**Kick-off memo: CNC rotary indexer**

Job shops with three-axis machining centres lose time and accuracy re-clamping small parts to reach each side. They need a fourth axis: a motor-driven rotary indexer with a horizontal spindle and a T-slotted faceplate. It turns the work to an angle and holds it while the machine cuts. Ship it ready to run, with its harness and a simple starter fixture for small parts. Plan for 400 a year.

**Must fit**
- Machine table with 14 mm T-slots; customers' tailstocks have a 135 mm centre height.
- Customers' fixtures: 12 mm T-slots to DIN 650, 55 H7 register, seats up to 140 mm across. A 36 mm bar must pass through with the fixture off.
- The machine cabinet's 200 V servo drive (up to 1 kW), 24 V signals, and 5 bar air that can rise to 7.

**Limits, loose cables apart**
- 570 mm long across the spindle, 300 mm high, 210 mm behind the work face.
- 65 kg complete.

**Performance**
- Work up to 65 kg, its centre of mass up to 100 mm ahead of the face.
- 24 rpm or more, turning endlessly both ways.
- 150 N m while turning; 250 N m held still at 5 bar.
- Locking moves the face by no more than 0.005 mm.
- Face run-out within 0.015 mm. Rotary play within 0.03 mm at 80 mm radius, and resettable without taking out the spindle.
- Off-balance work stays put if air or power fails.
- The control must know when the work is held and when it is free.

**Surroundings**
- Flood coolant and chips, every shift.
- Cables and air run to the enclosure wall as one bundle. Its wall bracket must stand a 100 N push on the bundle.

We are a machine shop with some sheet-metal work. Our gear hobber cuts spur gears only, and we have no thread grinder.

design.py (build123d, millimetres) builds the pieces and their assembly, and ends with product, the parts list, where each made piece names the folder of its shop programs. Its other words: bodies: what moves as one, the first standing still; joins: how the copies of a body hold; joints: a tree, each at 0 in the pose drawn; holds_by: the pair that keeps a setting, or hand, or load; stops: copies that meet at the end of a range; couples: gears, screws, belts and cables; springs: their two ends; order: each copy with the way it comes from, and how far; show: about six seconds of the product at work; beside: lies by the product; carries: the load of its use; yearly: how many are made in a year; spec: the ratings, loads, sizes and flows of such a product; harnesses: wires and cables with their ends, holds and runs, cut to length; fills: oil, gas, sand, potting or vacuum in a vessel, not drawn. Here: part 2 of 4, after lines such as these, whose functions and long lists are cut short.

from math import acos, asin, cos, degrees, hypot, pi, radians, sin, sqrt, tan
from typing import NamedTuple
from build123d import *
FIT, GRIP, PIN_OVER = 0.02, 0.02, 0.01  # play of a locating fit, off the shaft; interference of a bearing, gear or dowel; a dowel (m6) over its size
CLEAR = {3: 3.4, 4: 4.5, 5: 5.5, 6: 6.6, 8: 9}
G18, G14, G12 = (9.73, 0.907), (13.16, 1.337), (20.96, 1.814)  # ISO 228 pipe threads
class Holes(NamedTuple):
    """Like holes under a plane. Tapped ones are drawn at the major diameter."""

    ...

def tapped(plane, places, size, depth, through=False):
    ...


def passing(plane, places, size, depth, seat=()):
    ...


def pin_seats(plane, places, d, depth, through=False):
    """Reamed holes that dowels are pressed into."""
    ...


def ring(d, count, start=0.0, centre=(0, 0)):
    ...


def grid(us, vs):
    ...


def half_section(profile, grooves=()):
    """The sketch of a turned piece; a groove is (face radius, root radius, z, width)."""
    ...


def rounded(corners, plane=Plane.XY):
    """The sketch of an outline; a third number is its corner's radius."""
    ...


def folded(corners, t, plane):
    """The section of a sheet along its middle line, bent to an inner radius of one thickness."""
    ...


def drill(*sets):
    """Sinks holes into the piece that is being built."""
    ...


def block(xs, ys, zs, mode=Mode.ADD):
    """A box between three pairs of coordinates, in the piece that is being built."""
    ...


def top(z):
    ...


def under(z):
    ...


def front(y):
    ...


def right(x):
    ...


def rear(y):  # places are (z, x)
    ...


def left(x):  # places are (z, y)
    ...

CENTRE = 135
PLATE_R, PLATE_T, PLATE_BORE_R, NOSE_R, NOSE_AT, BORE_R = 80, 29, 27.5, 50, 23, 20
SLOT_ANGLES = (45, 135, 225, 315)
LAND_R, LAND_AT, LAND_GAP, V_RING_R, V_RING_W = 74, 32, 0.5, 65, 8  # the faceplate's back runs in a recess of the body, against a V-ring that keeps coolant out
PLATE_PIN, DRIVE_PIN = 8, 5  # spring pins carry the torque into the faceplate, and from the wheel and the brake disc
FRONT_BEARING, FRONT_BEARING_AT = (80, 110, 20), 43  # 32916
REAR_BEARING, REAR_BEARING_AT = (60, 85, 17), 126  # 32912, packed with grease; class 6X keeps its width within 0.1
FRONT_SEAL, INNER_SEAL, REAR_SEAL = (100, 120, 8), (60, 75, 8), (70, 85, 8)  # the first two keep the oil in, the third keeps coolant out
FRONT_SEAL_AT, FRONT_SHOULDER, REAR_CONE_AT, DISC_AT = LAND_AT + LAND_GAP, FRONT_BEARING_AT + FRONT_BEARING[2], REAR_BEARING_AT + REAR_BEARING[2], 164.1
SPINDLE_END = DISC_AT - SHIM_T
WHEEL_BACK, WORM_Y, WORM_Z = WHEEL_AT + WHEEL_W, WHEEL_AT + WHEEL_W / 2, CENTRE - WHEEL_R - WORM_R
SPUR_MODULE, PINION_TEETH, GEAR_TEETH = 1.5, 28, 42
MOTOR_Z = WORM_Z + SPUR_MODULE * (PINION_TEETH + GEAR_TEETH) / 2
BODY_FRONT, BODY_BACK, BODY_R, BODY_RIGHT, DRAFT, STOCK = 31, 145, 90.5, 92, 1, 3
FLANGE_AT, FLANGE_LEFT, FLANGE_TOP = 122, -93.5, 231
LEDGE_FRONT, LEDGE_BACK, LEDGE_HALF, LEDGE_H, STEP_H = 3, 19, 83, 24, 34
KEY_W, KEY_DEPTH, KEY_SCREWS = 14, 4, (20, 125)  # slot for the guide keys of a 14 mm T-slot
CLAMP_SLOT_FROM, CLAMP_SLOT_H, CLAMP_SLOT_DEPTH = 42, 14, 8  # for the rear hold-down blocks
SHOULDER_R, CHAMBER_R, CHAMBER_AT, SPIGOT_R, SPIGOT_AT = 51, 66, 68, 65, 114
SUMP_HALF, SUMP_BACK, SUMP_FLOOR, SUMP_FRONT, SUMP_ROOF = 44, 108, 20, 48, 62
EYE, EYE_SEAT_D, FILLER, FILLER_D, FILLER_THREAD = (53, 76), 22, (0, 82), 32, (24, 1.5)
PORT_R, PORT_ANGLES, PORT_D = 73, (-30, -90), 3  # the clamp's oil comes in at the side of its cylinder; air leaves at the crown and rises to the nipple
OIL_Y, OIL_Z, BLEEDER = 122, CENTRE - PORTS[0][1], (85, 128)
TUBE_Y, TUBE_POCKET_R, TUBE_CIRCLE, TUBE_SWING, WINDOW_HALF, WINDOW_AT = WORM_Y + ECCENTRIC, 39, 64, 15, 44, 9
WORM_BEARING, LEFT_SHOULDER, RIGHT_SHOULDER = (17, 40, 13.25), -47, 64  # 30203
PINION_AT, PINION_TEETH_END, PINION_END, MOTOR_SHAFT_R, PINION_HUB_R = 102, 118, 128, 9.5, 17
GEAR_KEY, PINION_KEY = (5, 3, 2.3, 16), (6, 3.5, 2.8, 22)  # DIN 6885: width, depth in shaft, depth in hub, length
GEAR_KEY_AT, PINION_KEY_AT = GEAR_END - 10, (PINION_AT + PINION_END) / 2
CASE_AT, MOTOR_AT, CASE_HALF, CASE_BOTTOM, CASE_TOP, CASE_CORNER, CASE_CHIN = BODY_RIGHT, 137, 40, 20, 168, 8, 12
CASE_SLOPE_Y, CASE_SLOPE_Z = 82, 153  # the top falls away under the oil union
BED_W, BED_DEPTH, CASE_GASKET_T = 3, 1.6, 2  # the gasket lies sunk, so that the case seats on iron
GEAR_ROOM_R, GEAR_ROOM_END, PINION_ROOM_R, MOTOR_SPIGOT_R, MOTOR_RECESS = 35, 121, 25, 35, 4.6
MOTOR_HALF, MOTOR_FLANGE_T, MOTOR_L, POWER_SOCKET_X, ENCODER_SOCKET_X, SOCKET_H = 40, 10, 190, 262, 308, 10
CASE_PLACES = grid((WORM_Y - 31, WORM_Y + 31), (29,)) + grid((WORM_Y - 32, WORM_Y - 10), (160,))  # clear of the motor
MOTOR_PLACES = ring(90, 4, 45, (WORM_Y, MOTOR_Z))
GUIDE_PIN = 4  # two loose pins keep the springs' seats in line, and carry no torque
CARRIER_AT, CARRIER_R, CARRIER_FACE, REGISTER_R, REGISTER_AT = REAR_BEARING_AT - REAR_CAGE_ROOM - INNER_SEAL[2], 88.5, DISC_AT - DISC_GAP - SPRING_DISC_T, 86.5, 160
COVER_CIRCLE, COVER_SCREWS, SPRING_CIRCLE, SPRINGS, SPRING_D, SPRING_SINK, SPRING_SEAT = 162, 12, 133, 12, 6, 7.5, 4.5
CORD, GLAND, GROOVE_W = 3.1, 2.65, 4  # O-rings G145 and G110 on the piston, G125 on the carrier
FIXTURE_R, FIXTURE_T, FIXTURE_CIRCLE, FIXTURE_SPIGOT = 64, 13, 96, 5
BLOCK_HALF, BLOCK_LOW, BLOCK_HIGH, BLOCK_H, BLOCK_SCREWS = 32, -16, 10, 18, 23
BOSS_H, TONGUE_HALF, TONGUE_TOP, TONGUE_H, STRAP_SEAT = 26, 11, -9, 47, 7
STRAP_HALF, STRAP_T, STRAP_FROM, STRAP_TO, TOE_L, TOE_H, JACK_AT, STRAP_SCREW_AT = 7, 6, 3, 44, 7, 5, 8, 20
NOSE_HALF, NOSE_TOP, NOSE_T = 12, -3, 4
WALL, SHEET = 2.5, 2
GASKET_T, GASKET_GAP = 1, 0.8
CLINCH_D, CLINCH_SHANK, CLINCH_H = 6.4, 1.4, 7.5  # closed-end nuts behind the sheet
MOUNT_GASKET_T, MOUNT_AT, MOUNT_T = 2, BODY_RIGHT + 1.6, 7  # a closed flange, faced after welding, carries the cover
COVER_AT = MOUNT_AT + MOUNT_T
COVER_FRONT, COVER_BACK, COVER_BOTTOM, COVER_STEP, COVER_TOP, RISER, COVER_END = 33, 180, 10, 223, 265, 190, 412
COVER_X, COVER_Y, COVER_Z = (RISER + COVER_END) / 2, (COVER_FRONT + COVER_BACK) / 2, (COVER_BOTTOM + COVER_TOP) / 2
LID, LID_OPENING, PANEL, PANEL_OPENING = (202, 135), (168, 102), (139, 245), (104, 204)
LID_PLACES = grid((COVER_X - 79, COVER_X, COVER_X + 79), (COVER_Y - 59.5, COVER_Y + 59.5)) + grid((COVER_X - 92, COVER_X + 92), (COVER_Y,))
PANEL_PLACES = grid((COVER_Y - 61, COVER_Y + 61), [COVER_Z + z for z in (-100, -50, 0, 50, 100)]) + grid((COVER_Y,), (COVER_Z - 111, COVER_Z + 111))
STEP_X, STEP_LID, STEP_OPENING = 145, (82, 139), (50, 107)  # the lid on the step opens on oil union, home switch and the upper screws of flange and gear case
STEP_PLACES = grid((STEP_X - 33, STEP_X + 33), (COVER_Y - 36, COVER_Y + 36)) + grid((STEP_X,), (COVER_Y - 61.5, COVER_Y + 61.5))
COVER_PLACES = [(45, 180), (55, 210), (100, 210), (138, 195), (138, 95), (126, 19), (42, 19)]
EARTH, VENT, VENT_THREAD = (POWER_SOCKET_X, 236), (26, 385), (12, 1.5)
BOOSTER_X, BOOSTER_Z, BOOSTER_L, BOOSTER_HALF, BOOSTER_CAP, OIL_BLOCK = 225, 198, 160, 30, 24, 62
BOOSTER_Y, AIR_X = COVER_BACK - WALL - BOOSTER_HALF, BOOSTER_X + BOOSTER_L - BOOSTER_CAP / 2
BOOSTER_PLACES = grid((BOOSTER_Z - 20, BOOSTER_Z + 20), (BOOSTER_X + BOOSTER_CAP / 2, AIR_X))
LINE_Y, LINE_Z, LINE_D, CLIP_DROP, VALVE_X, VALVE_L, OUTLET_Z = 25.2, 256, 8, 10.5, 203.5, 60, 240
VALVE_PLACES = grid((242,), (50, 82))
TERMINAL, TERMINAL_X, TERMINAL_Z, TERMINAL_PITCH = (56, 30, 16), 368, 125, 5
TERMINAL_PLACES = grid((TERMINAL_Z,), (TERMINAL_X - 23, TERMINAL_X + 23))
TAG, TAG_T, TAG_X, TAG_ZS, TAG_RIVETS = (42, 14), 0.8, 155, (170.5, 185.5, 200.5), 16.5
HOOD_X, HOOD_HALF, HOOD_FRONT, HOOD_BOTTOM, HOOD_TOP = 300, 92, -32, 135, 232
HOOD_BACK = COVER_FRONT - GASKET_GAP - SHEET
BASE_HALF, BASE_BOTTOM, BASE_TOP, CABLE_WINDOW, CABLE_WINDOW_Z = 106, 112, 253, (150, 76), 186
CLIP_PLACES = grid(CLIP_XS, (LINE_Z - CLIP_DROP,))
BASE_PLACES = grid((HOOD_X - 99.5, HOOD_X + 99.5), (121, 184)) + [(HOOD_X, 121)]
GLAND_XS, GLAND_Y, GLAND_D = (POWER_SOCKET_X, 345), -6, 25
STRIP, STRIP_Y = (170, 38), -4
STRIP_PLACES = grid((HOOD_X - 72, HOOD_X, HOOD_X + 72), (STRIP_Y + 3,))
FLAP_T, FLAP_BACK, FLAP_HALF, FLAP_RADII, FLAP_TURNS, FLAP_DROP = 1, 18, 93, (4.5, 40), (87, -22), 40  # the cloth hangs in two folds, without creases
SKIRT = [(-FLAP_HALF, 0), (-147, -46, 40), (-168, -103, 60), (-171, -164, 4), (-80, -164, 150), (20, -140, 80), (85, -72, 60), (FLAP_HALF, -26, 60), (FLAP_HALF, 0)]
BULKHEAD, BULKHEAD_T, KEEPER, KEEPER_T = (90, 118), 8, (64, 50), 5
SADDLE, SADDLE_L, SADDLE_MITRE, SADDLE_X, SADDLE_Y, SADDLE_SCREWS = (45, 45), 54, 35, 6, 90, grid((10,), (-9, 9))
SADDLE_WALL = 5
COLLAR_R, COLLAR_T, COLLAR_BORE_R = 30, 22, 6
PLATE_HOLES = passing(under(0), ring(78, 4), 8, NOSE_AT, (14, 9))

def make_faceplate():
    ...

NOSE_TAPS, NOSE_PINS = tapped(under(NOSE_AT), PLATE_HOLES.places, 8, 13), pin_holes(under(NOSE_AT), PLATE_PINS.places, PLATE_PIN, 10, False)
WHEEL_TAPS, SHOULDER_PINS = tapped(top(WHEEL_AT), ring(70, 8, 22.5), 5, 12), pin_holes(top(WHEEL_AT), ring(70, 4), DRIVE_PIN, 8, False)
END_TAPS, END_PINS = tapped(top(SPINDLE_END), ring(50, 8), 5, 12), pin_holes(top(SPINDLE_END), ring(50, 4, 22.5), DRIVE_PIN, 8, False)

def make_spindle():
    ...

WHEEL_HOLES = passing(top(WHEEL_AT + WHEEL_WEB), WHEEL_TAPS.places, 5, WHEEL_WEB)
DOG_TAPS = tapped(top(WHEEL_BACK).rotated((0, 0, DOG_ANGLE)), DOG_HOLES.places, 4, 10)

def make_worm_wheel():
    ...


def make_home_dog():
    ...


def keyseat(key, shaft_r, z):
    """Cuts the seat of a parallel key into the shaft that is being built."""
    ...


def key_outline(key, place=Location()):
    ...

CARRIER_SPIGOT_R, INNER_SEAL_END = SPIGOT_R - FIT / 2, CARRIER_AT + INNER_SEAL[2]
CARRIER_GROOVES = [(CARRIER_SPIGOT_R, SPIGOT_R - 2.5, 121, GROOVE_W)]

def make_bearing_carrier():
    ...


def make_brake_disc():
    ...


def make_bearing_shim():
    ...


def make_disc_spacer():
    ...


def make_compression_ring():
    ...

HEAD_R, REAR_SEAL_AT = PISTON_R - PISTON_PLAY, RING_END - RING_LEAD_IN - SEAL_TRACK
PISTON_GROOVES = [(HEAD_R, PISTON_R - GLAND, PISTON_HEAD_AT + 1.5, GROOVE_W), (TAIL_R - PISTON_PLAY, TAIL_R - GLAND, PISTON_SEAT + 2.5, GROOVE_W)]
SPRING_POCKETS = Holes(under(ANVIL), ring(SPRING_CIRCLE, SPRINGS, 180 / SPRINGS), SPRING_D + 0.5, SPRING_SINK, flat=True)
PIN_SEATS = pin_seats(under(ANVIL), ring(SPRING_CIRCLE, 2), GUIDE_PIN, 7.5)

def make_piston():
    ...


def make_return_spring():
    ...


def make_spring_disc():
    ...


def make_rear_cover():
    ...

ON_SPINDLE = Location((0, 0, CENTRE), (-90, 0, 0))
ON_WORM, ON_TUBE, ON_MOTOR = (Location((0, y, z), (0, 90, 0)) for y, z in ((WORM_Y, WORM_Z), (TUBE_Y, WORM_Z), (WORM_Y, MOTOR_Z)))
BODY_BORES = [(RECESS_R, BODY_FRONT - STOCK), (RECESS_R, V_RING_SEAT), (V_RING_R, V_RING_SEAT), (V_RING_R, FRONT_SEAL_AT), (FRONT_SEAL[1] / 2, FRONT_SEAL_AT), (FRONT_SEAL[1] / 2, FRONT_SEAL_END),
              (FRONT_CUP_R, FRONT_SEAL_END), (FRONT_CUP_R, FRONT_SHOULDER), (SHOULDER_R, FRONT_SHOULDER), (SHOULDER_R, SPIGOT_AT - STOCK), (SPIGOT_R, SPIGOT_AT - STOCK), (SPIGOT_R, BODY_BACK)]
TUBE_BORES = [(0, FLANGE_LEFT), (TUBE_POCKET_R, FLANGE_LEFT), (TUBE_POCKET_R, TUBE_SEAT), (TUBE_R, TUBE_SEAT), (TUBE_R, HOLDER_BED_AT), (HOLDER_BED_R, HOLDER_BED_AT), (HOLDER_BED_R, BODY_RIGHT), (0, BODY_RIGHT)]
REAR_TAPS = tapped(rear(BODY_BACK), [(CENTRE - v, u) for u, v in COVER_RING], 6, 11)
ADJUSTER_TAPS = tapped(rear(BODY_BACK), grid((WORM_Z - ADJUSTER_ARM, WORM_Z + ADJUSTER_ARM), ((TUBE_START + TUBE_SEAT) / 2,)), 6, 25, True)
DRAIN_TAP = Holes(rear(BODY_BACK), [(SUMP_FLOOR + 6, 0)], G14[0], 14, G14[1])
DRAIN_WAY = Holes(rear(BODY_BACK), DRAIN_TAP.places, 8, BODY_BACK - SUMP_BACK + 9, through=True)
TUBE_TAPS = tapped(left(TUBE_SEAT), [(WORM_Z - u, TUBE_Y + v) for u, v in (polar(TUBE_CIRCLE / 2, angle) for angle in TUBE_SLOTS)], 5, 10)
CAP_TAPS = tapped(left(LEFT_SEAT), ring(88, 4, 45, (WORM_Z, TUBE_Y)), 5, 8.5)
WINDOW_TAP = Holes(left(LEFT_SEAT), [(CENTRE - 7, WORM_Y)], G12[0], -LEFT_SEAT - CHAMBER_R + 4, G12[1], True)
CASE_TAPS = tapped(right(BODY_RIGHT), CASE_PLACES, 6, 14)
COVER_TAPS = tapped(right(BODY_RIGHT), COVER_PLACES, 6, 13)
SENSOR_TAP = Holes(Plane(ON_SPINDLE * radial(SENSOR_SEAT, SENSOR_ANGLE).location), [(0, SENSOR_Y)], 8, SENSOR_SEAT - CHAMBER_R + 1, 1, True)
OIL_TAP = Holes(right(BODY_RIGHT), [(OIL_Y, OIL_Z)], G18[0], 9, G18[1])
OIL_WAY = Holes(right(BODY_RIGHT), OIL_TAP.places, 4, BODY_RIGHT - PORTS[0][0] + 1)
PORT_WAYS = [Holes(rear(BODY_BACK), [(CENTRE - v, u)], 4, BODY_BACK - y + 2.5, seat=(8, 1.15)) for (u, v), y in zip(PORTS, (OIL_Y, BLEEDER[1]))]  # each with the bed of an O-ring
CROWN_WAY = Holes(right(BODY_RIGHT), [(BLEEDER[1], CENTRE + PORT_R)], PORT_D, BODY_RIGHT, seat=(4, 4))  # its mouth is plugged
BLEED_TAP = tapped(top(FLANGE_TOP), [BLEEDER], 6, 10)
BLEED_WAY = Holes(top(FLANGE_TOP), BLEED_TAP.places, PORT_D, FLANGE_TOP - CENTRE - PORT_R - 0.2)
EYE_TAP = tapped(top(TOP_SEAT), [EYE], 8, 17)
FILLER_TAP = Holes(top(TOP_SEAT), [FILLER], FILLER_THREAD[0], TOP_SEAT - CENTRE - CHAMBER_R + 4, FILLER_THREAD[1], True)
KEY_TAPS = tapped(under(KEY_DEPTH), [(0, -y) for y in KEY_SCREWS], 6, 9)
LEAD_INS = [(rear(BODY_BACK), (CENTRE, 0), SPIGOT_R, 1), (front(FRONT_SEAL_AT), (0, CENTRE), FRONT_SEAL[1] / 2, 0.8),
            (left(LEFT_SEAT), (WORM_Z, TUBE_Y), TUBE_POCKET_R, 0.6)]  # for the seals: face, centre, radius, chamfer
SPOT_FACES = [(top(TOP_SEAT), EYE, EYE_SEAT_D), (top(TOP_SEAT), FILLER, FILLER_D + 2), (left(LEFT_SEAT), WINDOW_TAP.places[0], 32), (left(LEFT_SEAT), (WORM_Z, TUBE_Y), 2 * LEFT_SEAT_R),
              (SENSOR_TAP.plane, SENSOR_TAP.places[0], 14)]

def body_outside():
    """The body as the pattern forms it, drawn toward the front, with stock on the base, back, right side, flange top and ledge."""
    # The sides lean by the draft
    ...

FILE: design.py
def body_chamber():
    """The cored room of the wheel, with the oil sump under it."""
    with BuildPart() as part:
        revolve(ON_SPINDLE * rounded([(0, CHAMBER_AT), (CHAMBER_R, CHAMBER_AT, 2.5), (CHAMBER_R, SPIGOT_AT, 2.5), (0, SPIGOT_AT)], Plane.XZ), Axis((0, 0, CENTRE), (0, 1, 0)))
        with BuildPart() as sump:
            side = [(SUMP_FRONT, SUMP_FLOOR, 8), (SUMP_BACK, SUMP_FLOOR, 8), (SUMP_BACK, CENTRE, 8), (CHAMBER_AT, CENTRE, 8), (CHAMBER_AT, SUMP_ROOF, 5), (SUMP_FRONT, SUMP_ROOF, 8)]
            extrude(rounded(side, Plane.YZ), SUMP_HALF, both=True)
            fillet(sump.faces().filter_by(Axis.X).edges(), 4)
    return part.part


def make_body():
    with BuildPart() as part:
        add(body_outside())
        block((2 * FLANGE_LEFT, BODY_RIGHT), (LEDGE_FRONT, BODY_BACK), (0, FLANGE_TOP), Mode.INTERSECT)
        add(body_chamber(), mode=Mode.SUBTRACT)
        block((-BODY_R, BODY_R), (0, LEDGE_BACK), (LEDGE_H, 2 * STEP_H), Mode.SUBTRACT)
        block((-KEY_W / 2, KEY_W / 2), (0, BODY_BACK), (0, KEY_DEPTH), Mode.SUBTRACT)
        with BuildSketch(front(BODY_BACK)):
            with Locations(*grid((-2 * CLAMP_SLOT_FROM, 2 * CLAMP_SLOT_FROM), (LEDGE_H + CLAMP_SLOT_H / 2,))):
                SlotCenterToCenter(2 * CLAMP_SLOT_FROM, CLAMP_SLOT_H)
        extrude(amount=CLAMP_SLOT_DEPTH, mode=Mode.SUBTRACT)
        revolve(ON_SPINDLE * half_section([(0, BODY_BORES[0][1]), *BODY_BORES, (0, BODY_BACK)]), Axis((0, 0, CENTRE), (0, 1, 0)), mode=Mode.SUBTRACT)
        revolve(ON_TUBE * half_section(TUBE_BORES), Axis((0, TUBE_Y, WORM_Z), (1, 0, 0)), mode=Mode.SUBTRACT)
        for plane, place, d in SPOT_FACES:
            with BuildSketch(plane):
                with Locations(place):
                    Circle(d / 2)
            extrude(amount=10, mode=Mode.SUBTRACT)
        for plane, place, r, size in LEAD_INS:
            with Locations(plane.location * Pos(*place, -size / 2)):
                Cone(r, r + size, size, mode=Mode.SUBTRACT)
        drill(KEY_TAPS, REAR_TAPS, DRAIN_TAP, DRAIN_WAY, TUBE_TAPS, CAP_TAPS, ADJUSTER_TAPS, WINDOW_TAP, CASE_TAPS, COVER_TAPS, SENSOR_TAP, EYE_TAP, FILLER_TAP)
        drill(OIL_TAP, OIL_WAY, *PORT_WAYS, CROWN_WAY, BLEED_TAP, BLEED_WAY)
    return part.part


PLUG_H, PLUG_L, PLUG_SLOT = 4.5, 13, (2.5, 2)
OIL_PLUG = [(0, -PLUG_L), (FILLER_THREAD[0] / 2, -PLUG_L, 1), (FILLER_THREAD[0] / 2, 0), (FILLER_D / 2, 0), (FILLER_D / 2, PLUG_H, 0.8), (0, PLUG_H)]
PLUG_GROOVES = [(FILLER_THREAD[0] / 2, FILLER_THREAD[0] / 2 - 1.1, -3, 3)]


def make_oil_plug():
    with BuildPart() as part:
        revolve(half_section(OIL_PLUG, PLUG_GROOVES), Axis.Z)
        block((-FILLER_D, FILLER_D), (-PLUG_SLOT[0] / 2, PLUG_SLOT[0] / 2), (PLUG_H - PLUG_SLOT[1], PLUG_H), Mode.SUBTRACT)
    return part.part


CASE_OUTLINE = [(WORM_Y - CASE_HALF, CASE_BOTTOM, CASE_CHIN), (WORM_Y + CASE_HALF, CASE_BOTTOM, CASE_CHIN), (WORM_Y + CASE_HALF, CASE_SLOPE_Z, CASE_CORNER),
                (CASE_SLOPE_Y, CASE_TOP, CASE_CORNER), (WORM_Y - CASE_HALF, CASE_TOP, CASE_CORNER)]
CASE_HOLES = Holes(right(MOTOR_AT), CASE_PLACES, 7.2, MOTOR_AT - CASE_AT, through=True, seat=(11.5, 21))  # wide enough for the eccentric's travel
MOTOR_TAPS = tapped(right(MOTOR_AT), MOTOR_PLACES, 6, 11.5)
CASE_ROOMS = [((WORM_Y, WORM_Z), GEAR_ROOM_R, CASE_AT, GEAR_ROOM_END), ((WORM_Y, MOTOR_Z), PINION_ROOM_R, CASE_AT, MOTOR_AT), ((WORM_Y, MOTOR_Z), MOTOR_SPIGOT_R, MOTOR_AT - MOTOR_RECESS, MOTOR_AT)]
GASKET_BEDS = [(centre, r + BED_W, CASE_AT, CASE_AT + BED_DEPTH) for centre, r, *_ in CASE_ROOMS[:2]]


def make_gear_case():
    with BuildPart() as part:
        extrude(rounded(CASE_OUTLINE, right(CASE_AT)), MOTOR_AT - CASE_AT)
        for centre, r, start, end in CASE_ROOMS + GASKET_BEDS:
            with BuildSketch(right(start)):
                with Locations(centre):
                    Circle(r)
            extrude(amount=end - start, mode=Mode.SUBTRACT)
        drill(CASE_HOLES, MOTOR_TAPS)
    return part.part


def make_case_gasket():
    with BuildPart() as part:
        with BuildSketch():
            for rooms, less, mode in ((GASKET_BEDS, 0.2, Mode.ADD), (CASE_ROOMS[:2], 0, Mode.SUBTRACT)):
                for centre, r, *_ in rooms:
                    with Locations(centre):
                        Circle(r - less, mode=mode)
        extrude(amount=CASE_GASKET_T)
    return part.part


def rectangle(centre, size, r):
    return [(centre[0] + i * size[0] / 2, centre[1] + j * size[1] / 2, r) for i, j in ((-1, -1), (1, -1), (1, 1), (-1, 1))]


def flat(outline, t, places=(), d=CLEAR[5], window=None):
    """A flat piece with screw holes and, if given, a window."""
    with BuildPart() as part:
        with BuildSketch():
            add(rounded(outline))
            if window:
                add(rounded(window), mode=Mode.SUBTRACT)
            with Locations(*places):
                Circle(d / 2, mode=Mode.SUBTRACT)
        extrude(amount=t)
    return part.part


def clinched(plane, places, t):
    return Holes(plane, places, CLINCH_D, t, through=True)


SIDE_OUTLINE = [(COVER_AT, COVER_BOTTOM), (COVER_END, COVER_BOTTOM), (COVER_END, COVER_TOP, 2 * WALL), (RISER, COVER_TOP, 2 * WALL), (RISER, COVER_STEP, WALL), (COVER_AT, COVER_STEP)]
WINDOW = rectangle((HOOD_X, CABLE_WINDOW_Z), CABLE_WINDOW, 10)
LID_WINDOW, PANEL_WINDOW = rectangle((COVER_X, COVER_Y), LID_OPENING, 8), rectangle((COVER_Y, COVER_Z), PANEL_OPENING, 8)
STEP_WINDOW = rectangle((STEP_X, COVER_Y), STEP_OPENING, 8)
BASE_HOLES = clinched(front(COVER_FRONT), CLIP_PLACES + BASE_PLACES, WALL)
EARTH_HOLE = Holes(front(COVER_FRONT), [EARTH], 5, WALL, through=True)
INLET_HOLE = Holes(front(COVER_FRONT), [(VALVE_X, LINE_Z)], 11, WALL, through=True)
TAG_HOLES = Holes(front(COVER_FRONT), grid((TAG_X - TAG_RIVETS, TAG_X + TAG_RIVETS), TAG_ZS), 2.1, WALL, through=True)
INNER_FRONT, INNER_BACK, INNER_FLOOR = COVER_FRONT + WALL, COVER_BACK - WALL, COVER_BOTTOM + WALL
SHELL_LINE = [(COVER_FRONT + WALL / 2, COVER_TOP), (COVER_FRONT + WALL / 2, COVER_BOTTOM + WALL / 2), (INNER_BACK, COVER_BOTTOM + WALL / 2)]


def make_cover_shell():
    with BuildPart() as part:
        extrude(folded(SHELL_LINE, WALL, right(COVER_AT)), COVER_END - COVER_AT, dir=(1, 0, 0))
        extrude(rounded(SIDE_OUTLINE, front(COVER_BACK)), COVER_BACK - COVER_FRONT, mode=Mode.INTERSECT)
        extrude(rounded(WINDOW, front(COVER_FRONT + WALL)), WALL, mode=Mode.SUBTRACT)
        drill(BASE_HOLES, EARTH_HOLE, INLET_HOLE, TAG_HOLES)
    return part.part


BOOSTER_HOLES, TERMINAL_HOLES = passing(rear(COVER_BACK), BOOSTER_PLACES, 5, WALL), passing(rear(COVER_BACK), TERMINAL_PLACES, 4, WALL)
VENT_HOLE = Holes(rear(COVER_BACK), [VENT], VENT_THREAD[0] + 0.5, WALL, through=True)  # lets out the valve's exhaust


def make_cover_back():
    with BuildPart() as part:
        extrude(rounded(SIDE_OUTLINE, front(COVER_BACK)), WALL)
        drill(BOOSTER_HOLES, TERMINAL_HOLES, VENT_HOLE)
    return part.part


SADDLE_LINE = [(COVER_AT, COVER_STEP - WALL / 2), (RISER + WALL / 2, COVER_STEP - WALL / 2),
               (RISER + WALL / 2, COVER_TOP - WALL / 2), (COVER_END - WALL / 2, COVER_TOP - WALL / 2), (COVER_END - WALL / 2, INNER_FLOOR)]
END_OUTLINE = [(INNER_FRONT, INNER_FLOOR, WALL), (INNER_BACK, INNER_FLOOR), (INNER_BACK, COVER_TOP), (INNER_FRONT, COVER_TOP)]
LID_HOLES, PANEL_HOLES = clinched(top(COVER_TOP), LID_PLACES, WALL), clinched(right(COVER_END), PANEL_PLACES, WALL)
STEP_HOLES = clinched(top(COVER_STEP), STEP_PLACES, WALL)
VALVE_HOLES = passing(left(RISER), VALVE_PLACES, 4, WALL)


def make_cover_top():
    with BuildPart() as part:
        extrude(folded(SADDLE_LINE, WALL, front(INNER_FRONT)), INNER_BACK - INNER_FRONT, dir=(0, 1, 0))
        extrude(rounded(END_OUTLINE, right(COVER_AT)), COVER_END - COVER_AT, mode=Mode.INTERSECT)
        for outline, plane in ((STEP_WINDOW, top(COVER_STEP - WALL)), (LID_WINDOW, top(COVER_TOP - WALL)), (PANEL_WINDOW, right(COVER_END - WALL))):
            extrude(rounded(outline, plane), WALL, mode=Mode.SUBTRACT)
        drill(LID_HOLES, PANEL_HOLES, STEP_HOLES, VALVE_HOLES)
    return part.part


MOUNT_FRONT, MOUNT_REAR, MOUNT_LOW, MOUNT_HIGH = WORM_Y - CASE_HALF - 1, WORM_Y + CASE_HALF + 1, CASE_BOTTOM - 1, 202
MOUNT_WINDOW = [(MOUNT_FRONT, MOUNT_LOW, CASE_CHIN + 1), (MOUNT_REAR, MOUNT_LOW, CASE_CHIN + 1), (MOUNT_REAR, CASE_SLOPE_Z, 5), (OIL_Y + 10, CASE_SLOPE_Z + 7, 5), (OIL_Y + 10, OIL_Z + 8, 5),
                (112, MOUNT_HIGH, 5), (56, MOUNT_HIGH, 5), (56, CASE_TOP + 1, 3), (MOUNT_FRONT, CASE_TOP + 1, CASE_CORNER + 1)]  # it passes over motor, gear case, oil union and home switch
MOUNT = [(COVER_FRONT, COVER_BOTTOM, 2 * WALL), (COVER_BACK, COVER_BOTTOM), (COVER_BACK, COVER_STEP), (COVER_FRONT, COVER_STEP)]
FOOT_HOLES = passing(right(COVER_AT), COVER_PLACES, 6, MOUNT_T)


def make_cover_flange():
    return flat(MOUNT, MOUNT_T, COVER_PLACES, CLEAR[6], MOUNT_WINDOW)


def make_cover_gasket():
    return flat([(min(y, BODY_BACK), z, 2 * WALL) for y, z, *_ in MOUNT], MOUNT_GASKET_T, COVER_PLACES, CLEAR[6], MOUNT_WINDOW)


def make_step_lid():
    return flat(rectangle((STEP_X, COVER_Y), STEP_LID, 3), SHEET, STEP_PLACES)


def make_step_gasket():
    return flat(rectangle((STEP_X, COVER_Y), (STEP_LID[0] + 2, STEP_LID[1] + 8), 4), GASKET_T, STEP_PLACES, window=STEP_WINDOW)


def make_lid():
    return flat(rectangle((COVER_X, COVER_Y), LID, 3), SHEET, LID_PLACES)


def make_lid_gasket():
    return flat(rectangle((COVER_X, COVER_Y), (LID[0] + 9, LID[1] + 10), 4), GASKET_T, LID_PLACES, window=LID_WINDOW)


def make_end_panel():
    return flat(rectangle((COVER_Y, COVER_Z - 1), PANEL, 3), SHEET, PANEL_PLACES)


def make_panel_gasket():
    return flat(rectangle((COVER_Y, COVER_Z - 1), (PANEL[0] + 5, PANEL[1] + 1), 4), GASKET_T, PANEL_PLACES, window=PANEL_WINDOW)


def base_outline(more=0):
    x0, x1, z0, z1, notch_x, notch_z = HOOD_X - BASE_HALF - more, HOOD_X + BASE_HALF + more, BASE_BOTTOM - more, BASE_TOP + more, VALVE_X + 9, LINE_Z - 9
    return [(x0, z0, 3), (x1, z0, 3), (x1, z1, 3), (notch_x, z1, 2), (notch_x, notch_z, 3), (x0, notch_z, 3)]


def make_hood_base():
    return flat(base_outline(), SHEET, BASE_HOLES.places, window=WINDOW)


def make_hood_gasket():
    return flat(base_outline(3), GASKET_T, BASE_HOLES.places, window=WINDOW)


STRIP_HOLES = clinched(top(HOOD_TOP), STRIP_PLACES, SHEET)
HOOD_LEG_AT, HOOD_EAR = HOOD_FRONT + 2 * SHEET, SHEET - 0.2  # the flanges meet at their inner edges
GLAND_HOLES = Holes(top(HOOD_BOTTOM + SHEET), grid(GLAND_XS, (GLAND_Y,)), GLAND_D + 0.5, SHEET, through=True)


def make_hood():  # the weld that shuts its four corners is not drawn
    face, x0, x1, z0, z1 = HOOD_FRONT + SHEET / 2, HOOD_X - HOOD_HALF + SHEET / 2, HOOD_X + HOOD_HALF - SHEET / 2, HOOD_BOTTOM + SHEET / 2, HOOD_TOP - SHEET / 2
    with BuildPart() as part:
        extrude(folded([(HOOD_BACK, z0), (face, z0), (face, z1), (HOOD_BACK, z1)], SHEET, right(x0 + 1.5 * SHEET)), x1 - x0 - 3 * SHEET, dir=(1, 0, 0))
        extrude(folded([(x0, HOOD_BACK), (x0, face), (x1, face), (x1, HOOD_BACK)], SHEET, top(z0 + 1.5 * SHEET)), z1 - z0 - 3 * SHEET, dir=(0, 0, 1))
        reach = 1.5 * SHEET - HOOD_EAR
        for z in (z0, z1):
            block((x0 + reach, x1 - reach), (HOOD_LEG_AT, HOOD_BACK), (z - SHEET / 2, z + SHEET / 2))
        for x in (x0, x1):
            block((x - SHEET / 2, x + SHEET / 2), (HOOD_LEG_AT, HOOD_BACK), (z0 + reach, z1 - reach))
        drill(STRIP_HOLES, GLAND_HOLES)
    return part.part


def flap_line():
    """The middle line of the flap, seen from the side, down to where its skirt begins."""
    z = HOOD_TOP + FLAP_T / 2
    with BuildLine() as line:
        edge = Line((FLAP_BACK, z), (HOOD_FRONT + 2 * SHEET, z))
        edge = JernArc(edge @ 1, edge % 1, FLAP_RADII[0], FLAP_TURNS[0])
        edge = Line(edge @ 1, edge @ 1 + (edge % 1) * FLAP_DROP)
        edge = JernArc(edge @ 1, edge % 1, FLAP_RADII[1], FLAP_TURNS[1])
    return line.line, edge @ 1, edge % 1


def make_flap():
    line, end, way = flap_line()
    skirt = Plane((HOOD_X, end.X, end.Y), (1, 0, 0), (0, way.Y, -way.X))
    with BuildPart() as part:
        with BuildSketch(right(HOOD_X)):
            trace(line.edges(), FLAP_T)
        extrude(amount=FLAP_HALF, both=True)
        extrude(rounded(SKIRT, skirt), FLAP_T / 2, both=True)
        drill(passing(top(HOOD_TOP + FLAP_T), STRIP_PLACES, 5, FLAP_T))
    return part.part


def make_flap_strip():
    return flat(rectangle((HOOD_X, STRIP_Y), STRIP, 3), SHEET, STRIP_PLACES)


def make_tag():
    return flat(rectangle((0, 0), TAG, 1), TAG_T, grid((-TAG_RIVETS, TAG_RIVETS), (0,)), TAG_HOLES.d)


FIXTURE = [(0, -FIXTURE_T), (FIXTURE_R, -FIXTURE_T, 1), (FIXTURE_R, 0, 0.5), (PLATE_BORE_R - FIT / 2, 0), (PLATE_BORE_R - FIT / 2, FIXTURE_SPIGOT, 1), (0, FIXTURE_SPIGOT)]
FIXTURE_HOLES = passing(under(-FIXTURE_T), ring(FIXTURE_CIRCLE, 4, SLOT_ANGLES[0]), 6, FIXTURE_T, (11, 6.5))
BLOCK_TAPS = tapped(under(-FIXTURE_T), grid((-BLOCK_SCREWS, BLOCK_SCREWS), (0,)), 8, 10)
SETTING_HOLE = Holes(under(-FIXTURE_T), [(0, -52)], 8, FIXTURE_T, through=True)


def make_fixture_disc():
    with BuildPart() as part:
        revolve(half_section(FIXTURE), Axis.Z)
        drill(FIXTURE_HOLES, BLOCK_TAPS, SETTING_HOLE)
    return part.part


BLOCK = [(-BLOCK_HALF, BLOCK_LOW + 4), (4 - BLOCK_HALF, BLOCK_LOW), (BLOCK_HALF - 4, BLOCK_LOW), (BLOCK_HALF, BLOCK_LOW + 4),
         (BLOCK_HALF, BLOCK_HIGH - 4), (BLOCK_HALF - 4, BLOCK_HIGH), (4 - BLOCK_HALF, BLOCK_HIGH), (-BLOCK_HALF, BLOCK_HIGH - 4)]
BLOCK_HOLES = passing(top(BLOCK_H), BLOCK_TAPS.places, 8, BLOCK_H, (15, 6))
STRAP_TAP = tapped(rear(STRAP_SEAT), [(STRAP_SCREW_AT, 0)], 4, 12)
NOSE_SCREW_TAPS = tapped(top(TONGUE_H), grid((-7.5, 7.5), ((BLOCK_LOW + TONGUE_TOP) / 2,)), 3, 7.5)
LOCATOR_SEAT = pin_seats(rear(TONGUE_TOP), [(36, 7)], 3, TONGUE_TOP - BLOCK_LOW, True)
TONGUE_HOLE, BOSS_HOLE = Holes(rear(TONGUE_TOP), [(32, 1)], 3, TONGUE_TOP - BLOCK_LOW, through=True), Holes(top(BOSS_H), [(0, -2)], 6, 2, flat=True)


def make_fixture_block():
    with BuildPart() as part:
        extrude(rounded(BLOCK), BLOCK_H)
        block((-TONGUE_HALF, TONGUE_HALF), (BLOCK_LOW, STRAP_SEAT), (BLOCK_H, BOSS_H))
        block((-TONGUE_HALF, TONGUE_HALF), (BLOCK_LOW, TONGUE_TOP), (BOSS_H, TONGUE_H))
        block((-STRAP_HALF - 0.5, STRAP_HALF + 0.5), (STRAP_SEAT, BLOCK_HIGH), (0, BLOCK_H), Mode.SUBTRACT)
        drill(BLOCK_HOLES, STRAP_TAP, NOSE_SCREW_TAPS, LOCATOR_SEAT, TONGUE_HOLE, BOSS_HOLE)
    return part.part


STRAP = [(STRAP_FROM, -STRAP_HALF, 3), (STRAP_TO, -STRAP_HALF, 3), (STRAP_TO, STRAP_HALF, 3), (STRAP_FROM, STRAP_HALF, 3)]
STRAP_HOLE = passing(top(STRAP_T), [(STRAP_SCREW_AT, 0)], 4, STRAP_T)
TOE_HOLE = Holes(top(STRAP_T), [(STRAP_TO - TOE_L / 2, 0)], 3, STRAP_T + TOE_H, through=True)
JACK_TAP = tapped(top(STRAP_T), [(JACK_AT, 0)], 4, STRAP_T, True)


def make_strap():
    with BuildPart() as part:
        extrude(rounded(STRAP, top(-TOE_H)), STRAP_T + TOE_H)
        block((STRAP_FROM, STRAP_TO - TOE_L), (-STRAP_HALF, STRAP_HALF), (-TOE_H, 0), Mode.SUBTRACT)
        drill(STRAP_HOLE, TOE_HOLE, JACK_TAP)
    return part.part


NOSE_PLATE = [(-NOSE_HALF, BLOCK_LOW - 1, 2), (NOSE_HALF, BLOCK_LOW - 1, 2), (NOSE_HALF, NOSE_TOP, 2), (-2, NOSE_TOP, 2), (-NOSE_HALF, TONGUE_TOP + 1, 2)]


def make_nose_plate():
    return flat(NOSE_PLATE, NOSE_T, NOSE_SCREW_TAPS.places, CLEAR[3])


WALL_HOLES = passing(top(BULKHEAD_T), grid((22, BULKHEAD[0] - 22), (20,)), 6, BULKHEAD_T)
SADDLE_HOLES = passing(top(BULKHEAD_T), [(SADDLE_X + x, SADDLE_Y + y) for x, y in SADDLE_SCREWS], 5, BULKHEAD_T)


def make_bulkhead():
    with BuildPart() as part:
        extrude(rounded(rectangle((BULKHEAD[0] / 2, BULKHEAD[1] / 2), BULKHEAD, 1)), BULKHEAD_T)
        drill(WALL_HOLES, SADDLE_HOLES)
    return part.part


def make_keeper_plate():
    return flat(rectangle((KEEPER[0] / 2 - 18, 0), KEEPER, 3), KEEPER_T, SADDLE_SCREWS + [(-9, 0)])


SADDLE_TAPS = tapped(top(0), SADDLE_SCREWS, 5, SADDLE_WALL, True)


def make_saddle():
    with BuildPart() as part:
        with BuildSketch(Plane.YZ):
            with Locations((0, -SADDLE[1] / 2)):
                RectangleRounded(*SADDLE, 2 * SADDLE_WALL)
                RectangleRounded(SADDLE[0] - 2 * SADDLE_WALL, SADDLE[1] - 2 * SADDLE_WALL, SADDLE_WALL, mode=Mode.SUBTRACT)
        extrude(amount=SADDLE_L)
        split(bisect_by=Plane.YZ.rotated((0, -SADDLE_MITRE, 0)))
        drill(SADDLE_TAPS)
    return part.part


COLLAR = [(COLLAR_BORE_R, 0, 2.5), (COLLAR_R, 0, 1), (COLLAR_R, COLLAR_T, 1), (COLLAR_BORE_R, COLLAR_T, 0.5)]
COLLAR_TAP = tapped(right(COLLAR_R), [(0, COLLAR_T / 2)], 5, COLLAR_R, True)
COLLAR_HOLE = Holes(right(COLLAR_R), COLLAR_TAP.places, CLEAR[5], 10)


def make_stop_collar():
    with BuildPart() as part:
        revolve(half_section(COLLAR), Axis.Z)
        drill(COLLAR_HOLE, COLLAR_TAP)
    return part.part


# Bought parts
def turned(profile, hexagons=(), mode=Mode.ADD):
    """A round part with hexagons, each (across flats, from, to), added or sunk."""
    with BuildPart() as part:
        revolve(half_section(profile), Axis.Z)
        for flats, start, end in hexagons:
            with BuildSketch(top(start)):
                RegularPolygon(flats / 2, 6, major_radius=False)
            extrude(amount=end - start, mode=mode)
        if profile[0][0] and mode == Mode.ADD and hexagons:
            Cylinder(profile[0][0], 200, mode=Mode.SUBTRACT)
    return part.part


def sleeve(bore, outside, start, end):
    return [(bore / 2, start), (outside / 2, start), (outside / 2, end), (bore / 2, end)]


def cap_screw(d, length):
    head, key = {3: (5.5, 2.5), 4: (7, 3), 5: (8.5, 4), 6: (10, 5), 8: (13, 6)}[d]
    return turned([(0, -length), (d / 2, -length, 0.5), (d / 2, 0), (head / 2, 0), (head / 2, d, d / 10), (0, d)], [(key, 0.45 * d, d)], Mode.SUBTRACT)


def button_screw(d, length):
    head, high = 1.9 * d, 0.55 * d
    return turned([(0, -length), (d / 2, -length, 0.5), (d / 2, 0), (head / 2, 0), (head / 2, 0.4), (0.38 * head, 0.65 * high), (0.22 * head, high), (0, high)], [(0.6 * d, 0.8, high)], Mode.SUBTRACT)


def set_screw(d, length):
    return turned([(0, -length), (d / 2, -length, 0.5), (d / 2, 0), (0, 0)], [(d / 2, -2, 0)], Mode.SUBTRACT)


def nut(d, flats, high):
    return turned(sleeve(d, d + 1, 0, high), [(flats, 0, high)])


def washer(d):
    return turned(sleeve(d + 0.3, d + 5, 0, d / 5))


def dowel(d, length):
    r = (d + PIN_OVER) / 2
    return turned([(0, 0), (r, 0, 0.4), (r, length, 0.4), (0, length)])


def spring_pin(d, length):
    r = (d + PIN_OVER) / 2
    return turned([(d / 4, 0), (r, 0, 0.4), (r, length, 0.4), (d / 4, length)])


def bleed_nipple():
    """Shut: its cone sits on the mouth of the bleed way, and its hexagon stands clear of the body."""
    r, seat = PORT_D / 2, -BLEED_TAP.drilled - (BLEED_TAP.core - PORT_D) / 2 * tan(radians(20))
    return turned([(0, seat - 0.5), (r - 0.5, seat - 0.5), (r + 0.7, seat + 0.7), (r + 0.7, -8), (3, -8), (3, 14), (7, 14, 1), (7, 24, 3), (0, 24)], [(8, 2, 7)])


def closed_nut():
    """A self-clinching nut with a closed end; its shank stands in the sheet, above z = 0."""
    r, floor = CLINCH_D / 2 + 0.02, 1.2 - CLINCH_H
    return turned([(0, -CLINCH_H), (3.2, -CLINCH_H, 0.5), (3.2, -2), (4.35, -2), (4.35, 0), (r, 0), (r, CLINCH_SHANK), (2.5, CLINCH_SHANK), (2.5, floor), (0, floor)])


def o_ring(bore, cord):
    return Torus((bore + cord) / 2, cord / 2)


def lip_seal(shaft, outside, width):
    r, big = shaft / 2, outside / 2
    return turned([(r + 1, 0), (big, 0), (big, width), (big - 2, width), (big - 2, 2), (r + 2.5, 2), (r + 2.5, width - 2), (r - 0.2, width - 3)])


def v_ring():
    """As fitted: stretched by a tenth on its seat, its lip bent back by the faceplate."""
    return turned([(V_RING_R + r, z) for r, z in ((-0.1, V_RING_W), (4.5, V_RING_W), (4.5, 4.6), (1.6, 4.6), (6.5, 0.5), (6, -0.2), (-0.1, 3.6))])


def taper_bearing(bore, outside, width):
    """Cone with its rollers, and cup; the cone's back face is at z = 0, the cup's at the width."""
    r, big = bore / 2, outside / 2
    wide, narrow, cup_at = r + 0.68 * (big - r), r + 0.45 * (big - r), 0.2 * width
    race = wide + (narrow - wide) * cup_at / width
    cone = turned([(r, 0, 0.5), (r + 0.3 * (big - r), 0), (wide, 0.5), (narrow + 0.1, width - 1), (r, width - 1)])
    return cone, turned([(race + 0.15, cup_at), (big, cup_at), (big, width, 0.5), (narrow + 0.1, width)])


def parallel_key(key):
    return extrude(key_outline(key), key[0])


def t_nut():  # DIN 508, for a 12 mm slot
    with BuildPart() as part:
        block((-9, 9), (-9, 9), (0, 7))
        block((-9, 9), (-5.8, 5.8), (-7, 0))
        Cylinder(3, 20, mode=Mode.SUBTRACT)
    return part.part


def eye_bolt():  # DIN 580
    with BuildPart() as part:
        revolve(half_section([(0, -13), (4, -13, 1), (4, 0), (10, 0), (10, 2.5), (5.5, 6), (0, 6)]), Axis.Z)
        with Locations(Location((0, 0, 18), (90, 0, 0))):
            Torus(14, 3.9)
    return part.part


def fitting(thread, flats, high, bore=0):
    """A threaded plug or straight connector, seated at z = 0."""
    return turned([(bore / 2, -7), (thread / 2, -7), (thread / 2, 0), (flats / 2 - 1, 0), (flats / 2 - 1, high), (bore / 2, high)], [(flats, 0, min(high - 1, 7))])


ELBOW_REACH, ELBOW_STEM, UNION_L, SWITCH_L = 10, INNER_FRONT - LINE_Y, 22, 40


def elbow(stem=ELBOW_STEM):
    """A push-in elbow: G1/8 thread toward -z, socket toward +x."""
    with BuildPart() as part:
        revolve(half_section([(0, -6), (G18[0] / 2, -6), (G18[0] / 2, stem - 6.2), (7, stem - 6.2), (7, stem + 6, 2), (0, stem + 6)]), Axis.Z)
        with BuildSketch(right(0)):
            with Locations((0, stem)):
                Circle(5.5)
        extrude(amount=ELBOW_REACH)
    return part.part


def servo_motor():
    """Housing and rotor, on the motor's axis, in stations along the worm."""
    end = MOTOR_AT + MOTOR_L
    with BuildPart() as housing:
        with BuildSketch(top(MOTOR_AT)):
            RectangleRounded(2 * MOTOR_HALF, 2 * MOTOR_HALF, 5)
            with PolarLocations(45, 4, 45):
                Circle(CLEAR[6] / 2, mode=Mode.SUBTRACT)
        extrude(amount=MOTOR_FLANGE_T)
        with BuildSketch(top(MOTOR_AT + MOTOR_FLANGE_T)):
            Rectangle(2 * MOTOR_HALF, 2 * MOTOR_HALF)
            with PolarLocations(49, 4, 45):
                Circle(11, mode=Mode.SUBTRACT)
            Circle(49, mode=Mode.INTERSECT)
        extrude(amount=MOTOR_L - MOTOR_FLANGE_T)
        revolve(half_section(sleeve(0, 2 * MOTOR_SPIGOT_R - FIT, MOTOR_AT - 3, MOTOR_AT)), Axis.Z)
        revolve(half_section(sleeve(0, 2 * MOTOR_SHAFT_R + 0.1, MOTOR_AT - 3, end - 60)), Axis.Z, mode=Mode.SUBTRACT)
        with BuildSketch(left(-MOTOR_HALF)):
            with Locations((POWER_SOCKET_X, 0), (ENCODER_SOCKET_X, 0)):
                Circle(10)
        extrude(amount=SOCKET_H)
    with BuildPart() as rotor:
        r = MOTOR_SHAFT_R - FIT / 2
        revolve(half_section([(0, PINION_AT), (r, PINION_AT, 0.5), (r, end - 60.1), (0, end - 60.1)]), Axis.Z)
        keyseat(PINION_KEY, MOTOR_SHAFT_R, PINION_KEY_AT)
    return housing.part, rotor.part


BOOSTER_TAPS = tapped(rear(INNER_BACK), BOOSTER_PLACES, 5, 10)
BOOSTER_PORTS = OUTLET_PORT, AIR_PORT, SWITCH_PORTS, CUP_PORT = [Holes(plane, places, G18[0], 9, G18[1]) for plane, places in (
    (left(BOOSTER_X), [(BOOSTER_Z - 8, BOOSTER_Y - 15)]), (top(BOOSTER_Z + BOOSTER_HALF), [(AIR_X, BOOSTER_Y)]),
    (under(BOOSTER_Z - BOOSTER_HALF), grid((BOOSTER_X + 13, BOOSTER_X + OIL_BLOCK - 13), (-BOOSTER_Y,))),  # both switches feel the oil
    (top(BOOSTER_Z + BOOSTER_HALF), [(BOOSTER_X + OIL_BLOCK / 2, BOOSTER_Y - 3)]))]  # the ram uncovers the cup's port at rest, and so makes up lost oil


def booster():
    with BuildPart() as part:
        for x, length in ((BOOSTER_X, OIL_BLOCK), (BOOSTER_X + BOOSTER_L - BOOSTER_CAP, BOOSTER_CAP)):
            extrude(rounded(rectangle((BOOSTER_Y, BOOSTER_Z), (2 * BOOSTER_HALF,) * 2, 4), right(x)), length)
        with BuildSketch(right(BOOSTER_X)):
            with Locations((BOOSTER_Y, BOOSTER_Z)):
                Circle(BOOSTER_HALF - 2)
        extrude(amount=BOOSTER_L)
        drill(BOOSTER_TAPS, *BOOSTER_PORTS)
    return part.part

def oil_cup():
    """A clear cup with a vented screw cap."""
    return turned([(2, -7), (G18[0] / 2, -7), (G18[0] / 2, 0), (7, 0), (7, 3), (21, 3, 2), (21, 26, 2), (10, 26), (10, 32, 1), (0, 32), (0, 24), (19, 24, 1), (19, 5, 1), (2, 5)])


VALVE_TAPS = tapped(left(RISER + WALL), VALVE_PLACES, 4, 8)
VALVE_PORTS = [Holes(plane, [place], G18[0], 8, G18[1]) for plane, place in ((front(INNER_FRONT), (VALVE_X, LINE_Z)), (rear(INNER_FRONT + VALVE_L), (OUTLET_Z, VALVE_X)))]
COIL_END, COIL_Y, COIL_Z = 244, 66, 242


def solenoid_valve():
    with BuildPart() as part:
        extrude(rounded(rectangle((VALVE_X, 246), (2 * (VALVE_X - RISER - WALL), 32.6), 3), front(INNER_FRONT + VALVE_L)), VALVE_L)
        extrude(rounded(rectangle((COIL_Y, COIL_Z), (22, 26), 3), right(VALVE_X)), COIL_END - VALVE_X)
        drill(VALVE_TAPS, *VALVE_PORTS)
    return part.part


TERMINAL_TAPS = tapped(rear(INNER_BACK), TERMINAL_PLACES, 4, 8)


def terminal_strip():
    with BuildPart() as part:
        extrude(rounded(rectangle((TERMINAL_X, TERMINAL_Z), TERMINAL, 2), front(INNER_BACK)), TERMINAL[2])
        drill(TERMINAL_TAPS)
    return part.part


def line_clip():
    with BuildPart() as part:
        with BuildSketch(Plane.YZ):
            with Locations((CLIP_DROP, LINE_D / 2 + 1)):
                Circle(LINE_D / 2 + 1)
            with Locations((CLIP_DROP / 2 - 2.5, 0.5)):
                Rectangle(CLIP_DROP + 5, 1)
            with Locations((CLIP_DROP, LINE_D / 2 + 1)):
                Circle(LINE_D / 2, mode=Mode.SUBTRACT)
        extrude(amount=5, both=True)
        Cylinder(CLEAR[5] / 2, 4, mode=Mode.SUBTRACT)
    return part.part


GLAND_BORE, GLAND_L = 17, 26


def conduit_gland():
    return turned([(GLAND_BORE / 2, -9), (GLAND_D / 2, -9), (GLAND_D / 2, 0), (15, 0), (15, GLAND_L, 2), (11.6, GLAND_L), (11.6, 2), (GLAND_BORE / 2, 2)], [(32, 0, 7)])


def at(z, turn=0.0):
    return Location((0, 0, z), turn)


def groove_middle(groove):
    return at(groove[2] + groove[3] / 2)


FLIP = Rot(180, 0, 0)
ON_SLOT = ON_SPINDLE * at(0, SLOT_ANGLES[0])
ON_PINION = ON_MOTOR * at(0, 180 / PINION_TEETH)
ON_BLOCK = front(-FIXTURE_T).location * Pos(0, CENTRE)
ON_STRAP = ON_BLOCK * rear(STRAP_SEAT).location
ON_BULKHEAD = Location((425, -98, 0), 62) * Rot(90, 0, 0) * Pos(0, 0, -BULKHEAD_T)
ON_KEEPER = Location((-60, -69, KEEPER[1] / 2), 138) * Rot(-90, 0, 0)
ON_COLLAR = Location((312, -143, COLLAR_R), -12) * Rot(-90, 0, 0) * at(0, 146)
ON_SADDLES = [ON_BULKHEAD * Pos(SADDLE_X, SADDLE_Y), ON_KEEPER]
CLINCH_HOLES = (BASE_HOLES, LID_HOLES, PANEL_HOLES, STRIP_HOLES, STEP_HOLES)
ON_EARTH, EARTH_RING = EARTH_HOLE.at()[0] * FLIP, WALL + 4.7
GASKET_AT = (GASKET_GAP - GASKET_T) / 2

if __name__ == "__main__":
    front_cone, front_cup = taper_bearing(*FRONT_BEARING)
    rear_cone, rear_cup = taper_bearing(*REAR_BEARING)
    worm_cone, worm_cup = taper_bearing(*WORM_BEARING)
    worm_bearings = [ON_WORM * at(LEFT_SHOULDER) * FLIP, ON_WORM * at(RIGHT_SHOULDER)]
    motor, rotor = servo_motor()
    spring, tag, saddle, clip, gland, slot_nut, pin = make_return_spring(), make_tag(), make_saddle(), line_clip(), conduit_gland(), t_nut(), dowel(GUIDE_PIN, 14)
    m3x10, m4x12, m4x16, m5x16, m5x20, m6x20, m6x35, m6x40, m8x20, m8x25 = (cap_screw(*s) for s in ((3, 10), (4, 12), (4, 16), (5, 16), (5, 20), (6, 20), (6, 35), (6, 40), (8, 20), (8, 25)))
    b4x10, b5x10, b5x12, b5x14, m4x6 = *(button_screw(*s) for s in ((4, 10), (5, 10), (5, 12), (5, 14))), set_screw(4, 6)
    pin5, pin8, washer4, washer5, clinch_nut = spring_pin(DRIVE_PIN, 16), spring_pin(PLATE_PIN, 20), washer(4), washer(5), closed_nut()
    rivet = turned([(0, -4.5), (1.75, -4, 0.3), (1.75, -TAG_T - WALL), (1, -TAG_T - WALL), (1, 0), (1.75, 0), (1.75, 0.7, 0.3), (0, 1.2)])
    oil_union, air_elbow, gland_nut = fitting(G18[0], 14, UNION_L, 4), elbow(), nut(GLAND_D, 30, 5)
    assembly = Compound(children=[
        make_body(),  # Body
        ON_SPINDLE * make_faceplate(),  # Faceplate
        ON_SPINDLE * make_spindle(),  # Spindle
        ON_SPINDLE * make_worm_wheel(),  # Worm wheel
        ON_SPINDLE * DOG_TAPS.plane.location * make_home_dog(),  # Home dog
        ON_SPINDLE * make_bearing_carrier(),  # Bearing carrier
        ON_SPINDLE * at(SPINDLE_END) * make_bearing_shim(),  # Bearing shim
        ON_SPINDLE * at(DISC_AT) * make_brake_disc(),  # Brake disc
        ON_SPINDLE * make_disc_spacer(),  # Disc spacer
        ON_SPINDLE * at(CARRIER_FACE) * make_spring_disc(),  # Spring disc
        ON_SPINDLE * make_compression_ring(),  # Compression ring
        ON_SPINDLE * make_piston(),  # Piston
        ON_SPINDLE * make_rear_cover(),  # Rear cover
        *[ON_SPINDLE * p * spring for p in SPRING_POCKETS.at(-SPRING_SINK)],  # Return spring
        *[ON_SPINDLE * p * pin for p in PIN_SEATS.at(-PIN_SEATS.depth)],  # Guide pin
        *[ON_SPINDLE * p * pin8 for p in NOSE_PINS.at(-NOSE_PINS.depth)],  # Faceplate pin
        *[ON_SPINDLE * p * pin5 for p in SHOULDER_PINS.at(-SHOULDER_PINS.depth)],  # Wheel pin
        *[ON_SPINDLE * p * pin5 for p in END_PINS.at(-END_PINS.depth)],  # Disc pin
        ON_SPINDLE * at(FRONT_BEARING_AT) * front_cone,  # Front bearing cone
        ON_SPINDLE * at(FRONT_BEARING_AT) * front_cup,  # Front bearing cup
        ON_SPINDLE * at(REAR_CONE_AT) * FLIP * rear_cone,  # Rear bearing cone
        ON_SPINDLE * at(REAR_CONE_AT) * FLIP * rear_cup,  # Rear bearing cup
        ON_SPINDLE * at(FRONT_SEAL_AT) * lip_seal(*FRONT_SEAL),  # Front seal
        ON_SPINDLE * at(LAND_AT) * v_ring(),  # V-ring
        ON_SPINDLE * at(INNER_SEAL_END) * FLIP * lip_seal(*INNER_SEAL),  # Inner seal
        ON_SPINDLE * at(REAR_SEAL_AT) * lip_seal(*REAR_SEAL),  # Rear seal
        ON_SPINDLE * groove_middle(CARRIER_GROOVES[0]) * o_ring(124.4, CORD),  # Carrier O-ring
        ON_SPINDLE * groove_middle(PISTON_GROOVES[0]) * o_ring(144.4, CORD),  # Piston O-ring
        ON_SPINDLE * groove_middle(PISTON_GROOVES[1]) * o_ring(109.4, CORD),  # Tail O-ring
        *[h.at(-h.seat[1] / 2)[0] * o_ring(5, 1.5) for h in PORT_WAYS],  # Port O-ring
        *[ON_SPINDLE * p * m8x25 for p in PLATE_HOLES.at(-PLATE_HOLES.seat[1])],  # Faceplate screw
        *[ON_SPINDLE * p * m5x20 for p in WHEEL_HOLES.at()],  # Wheel screw
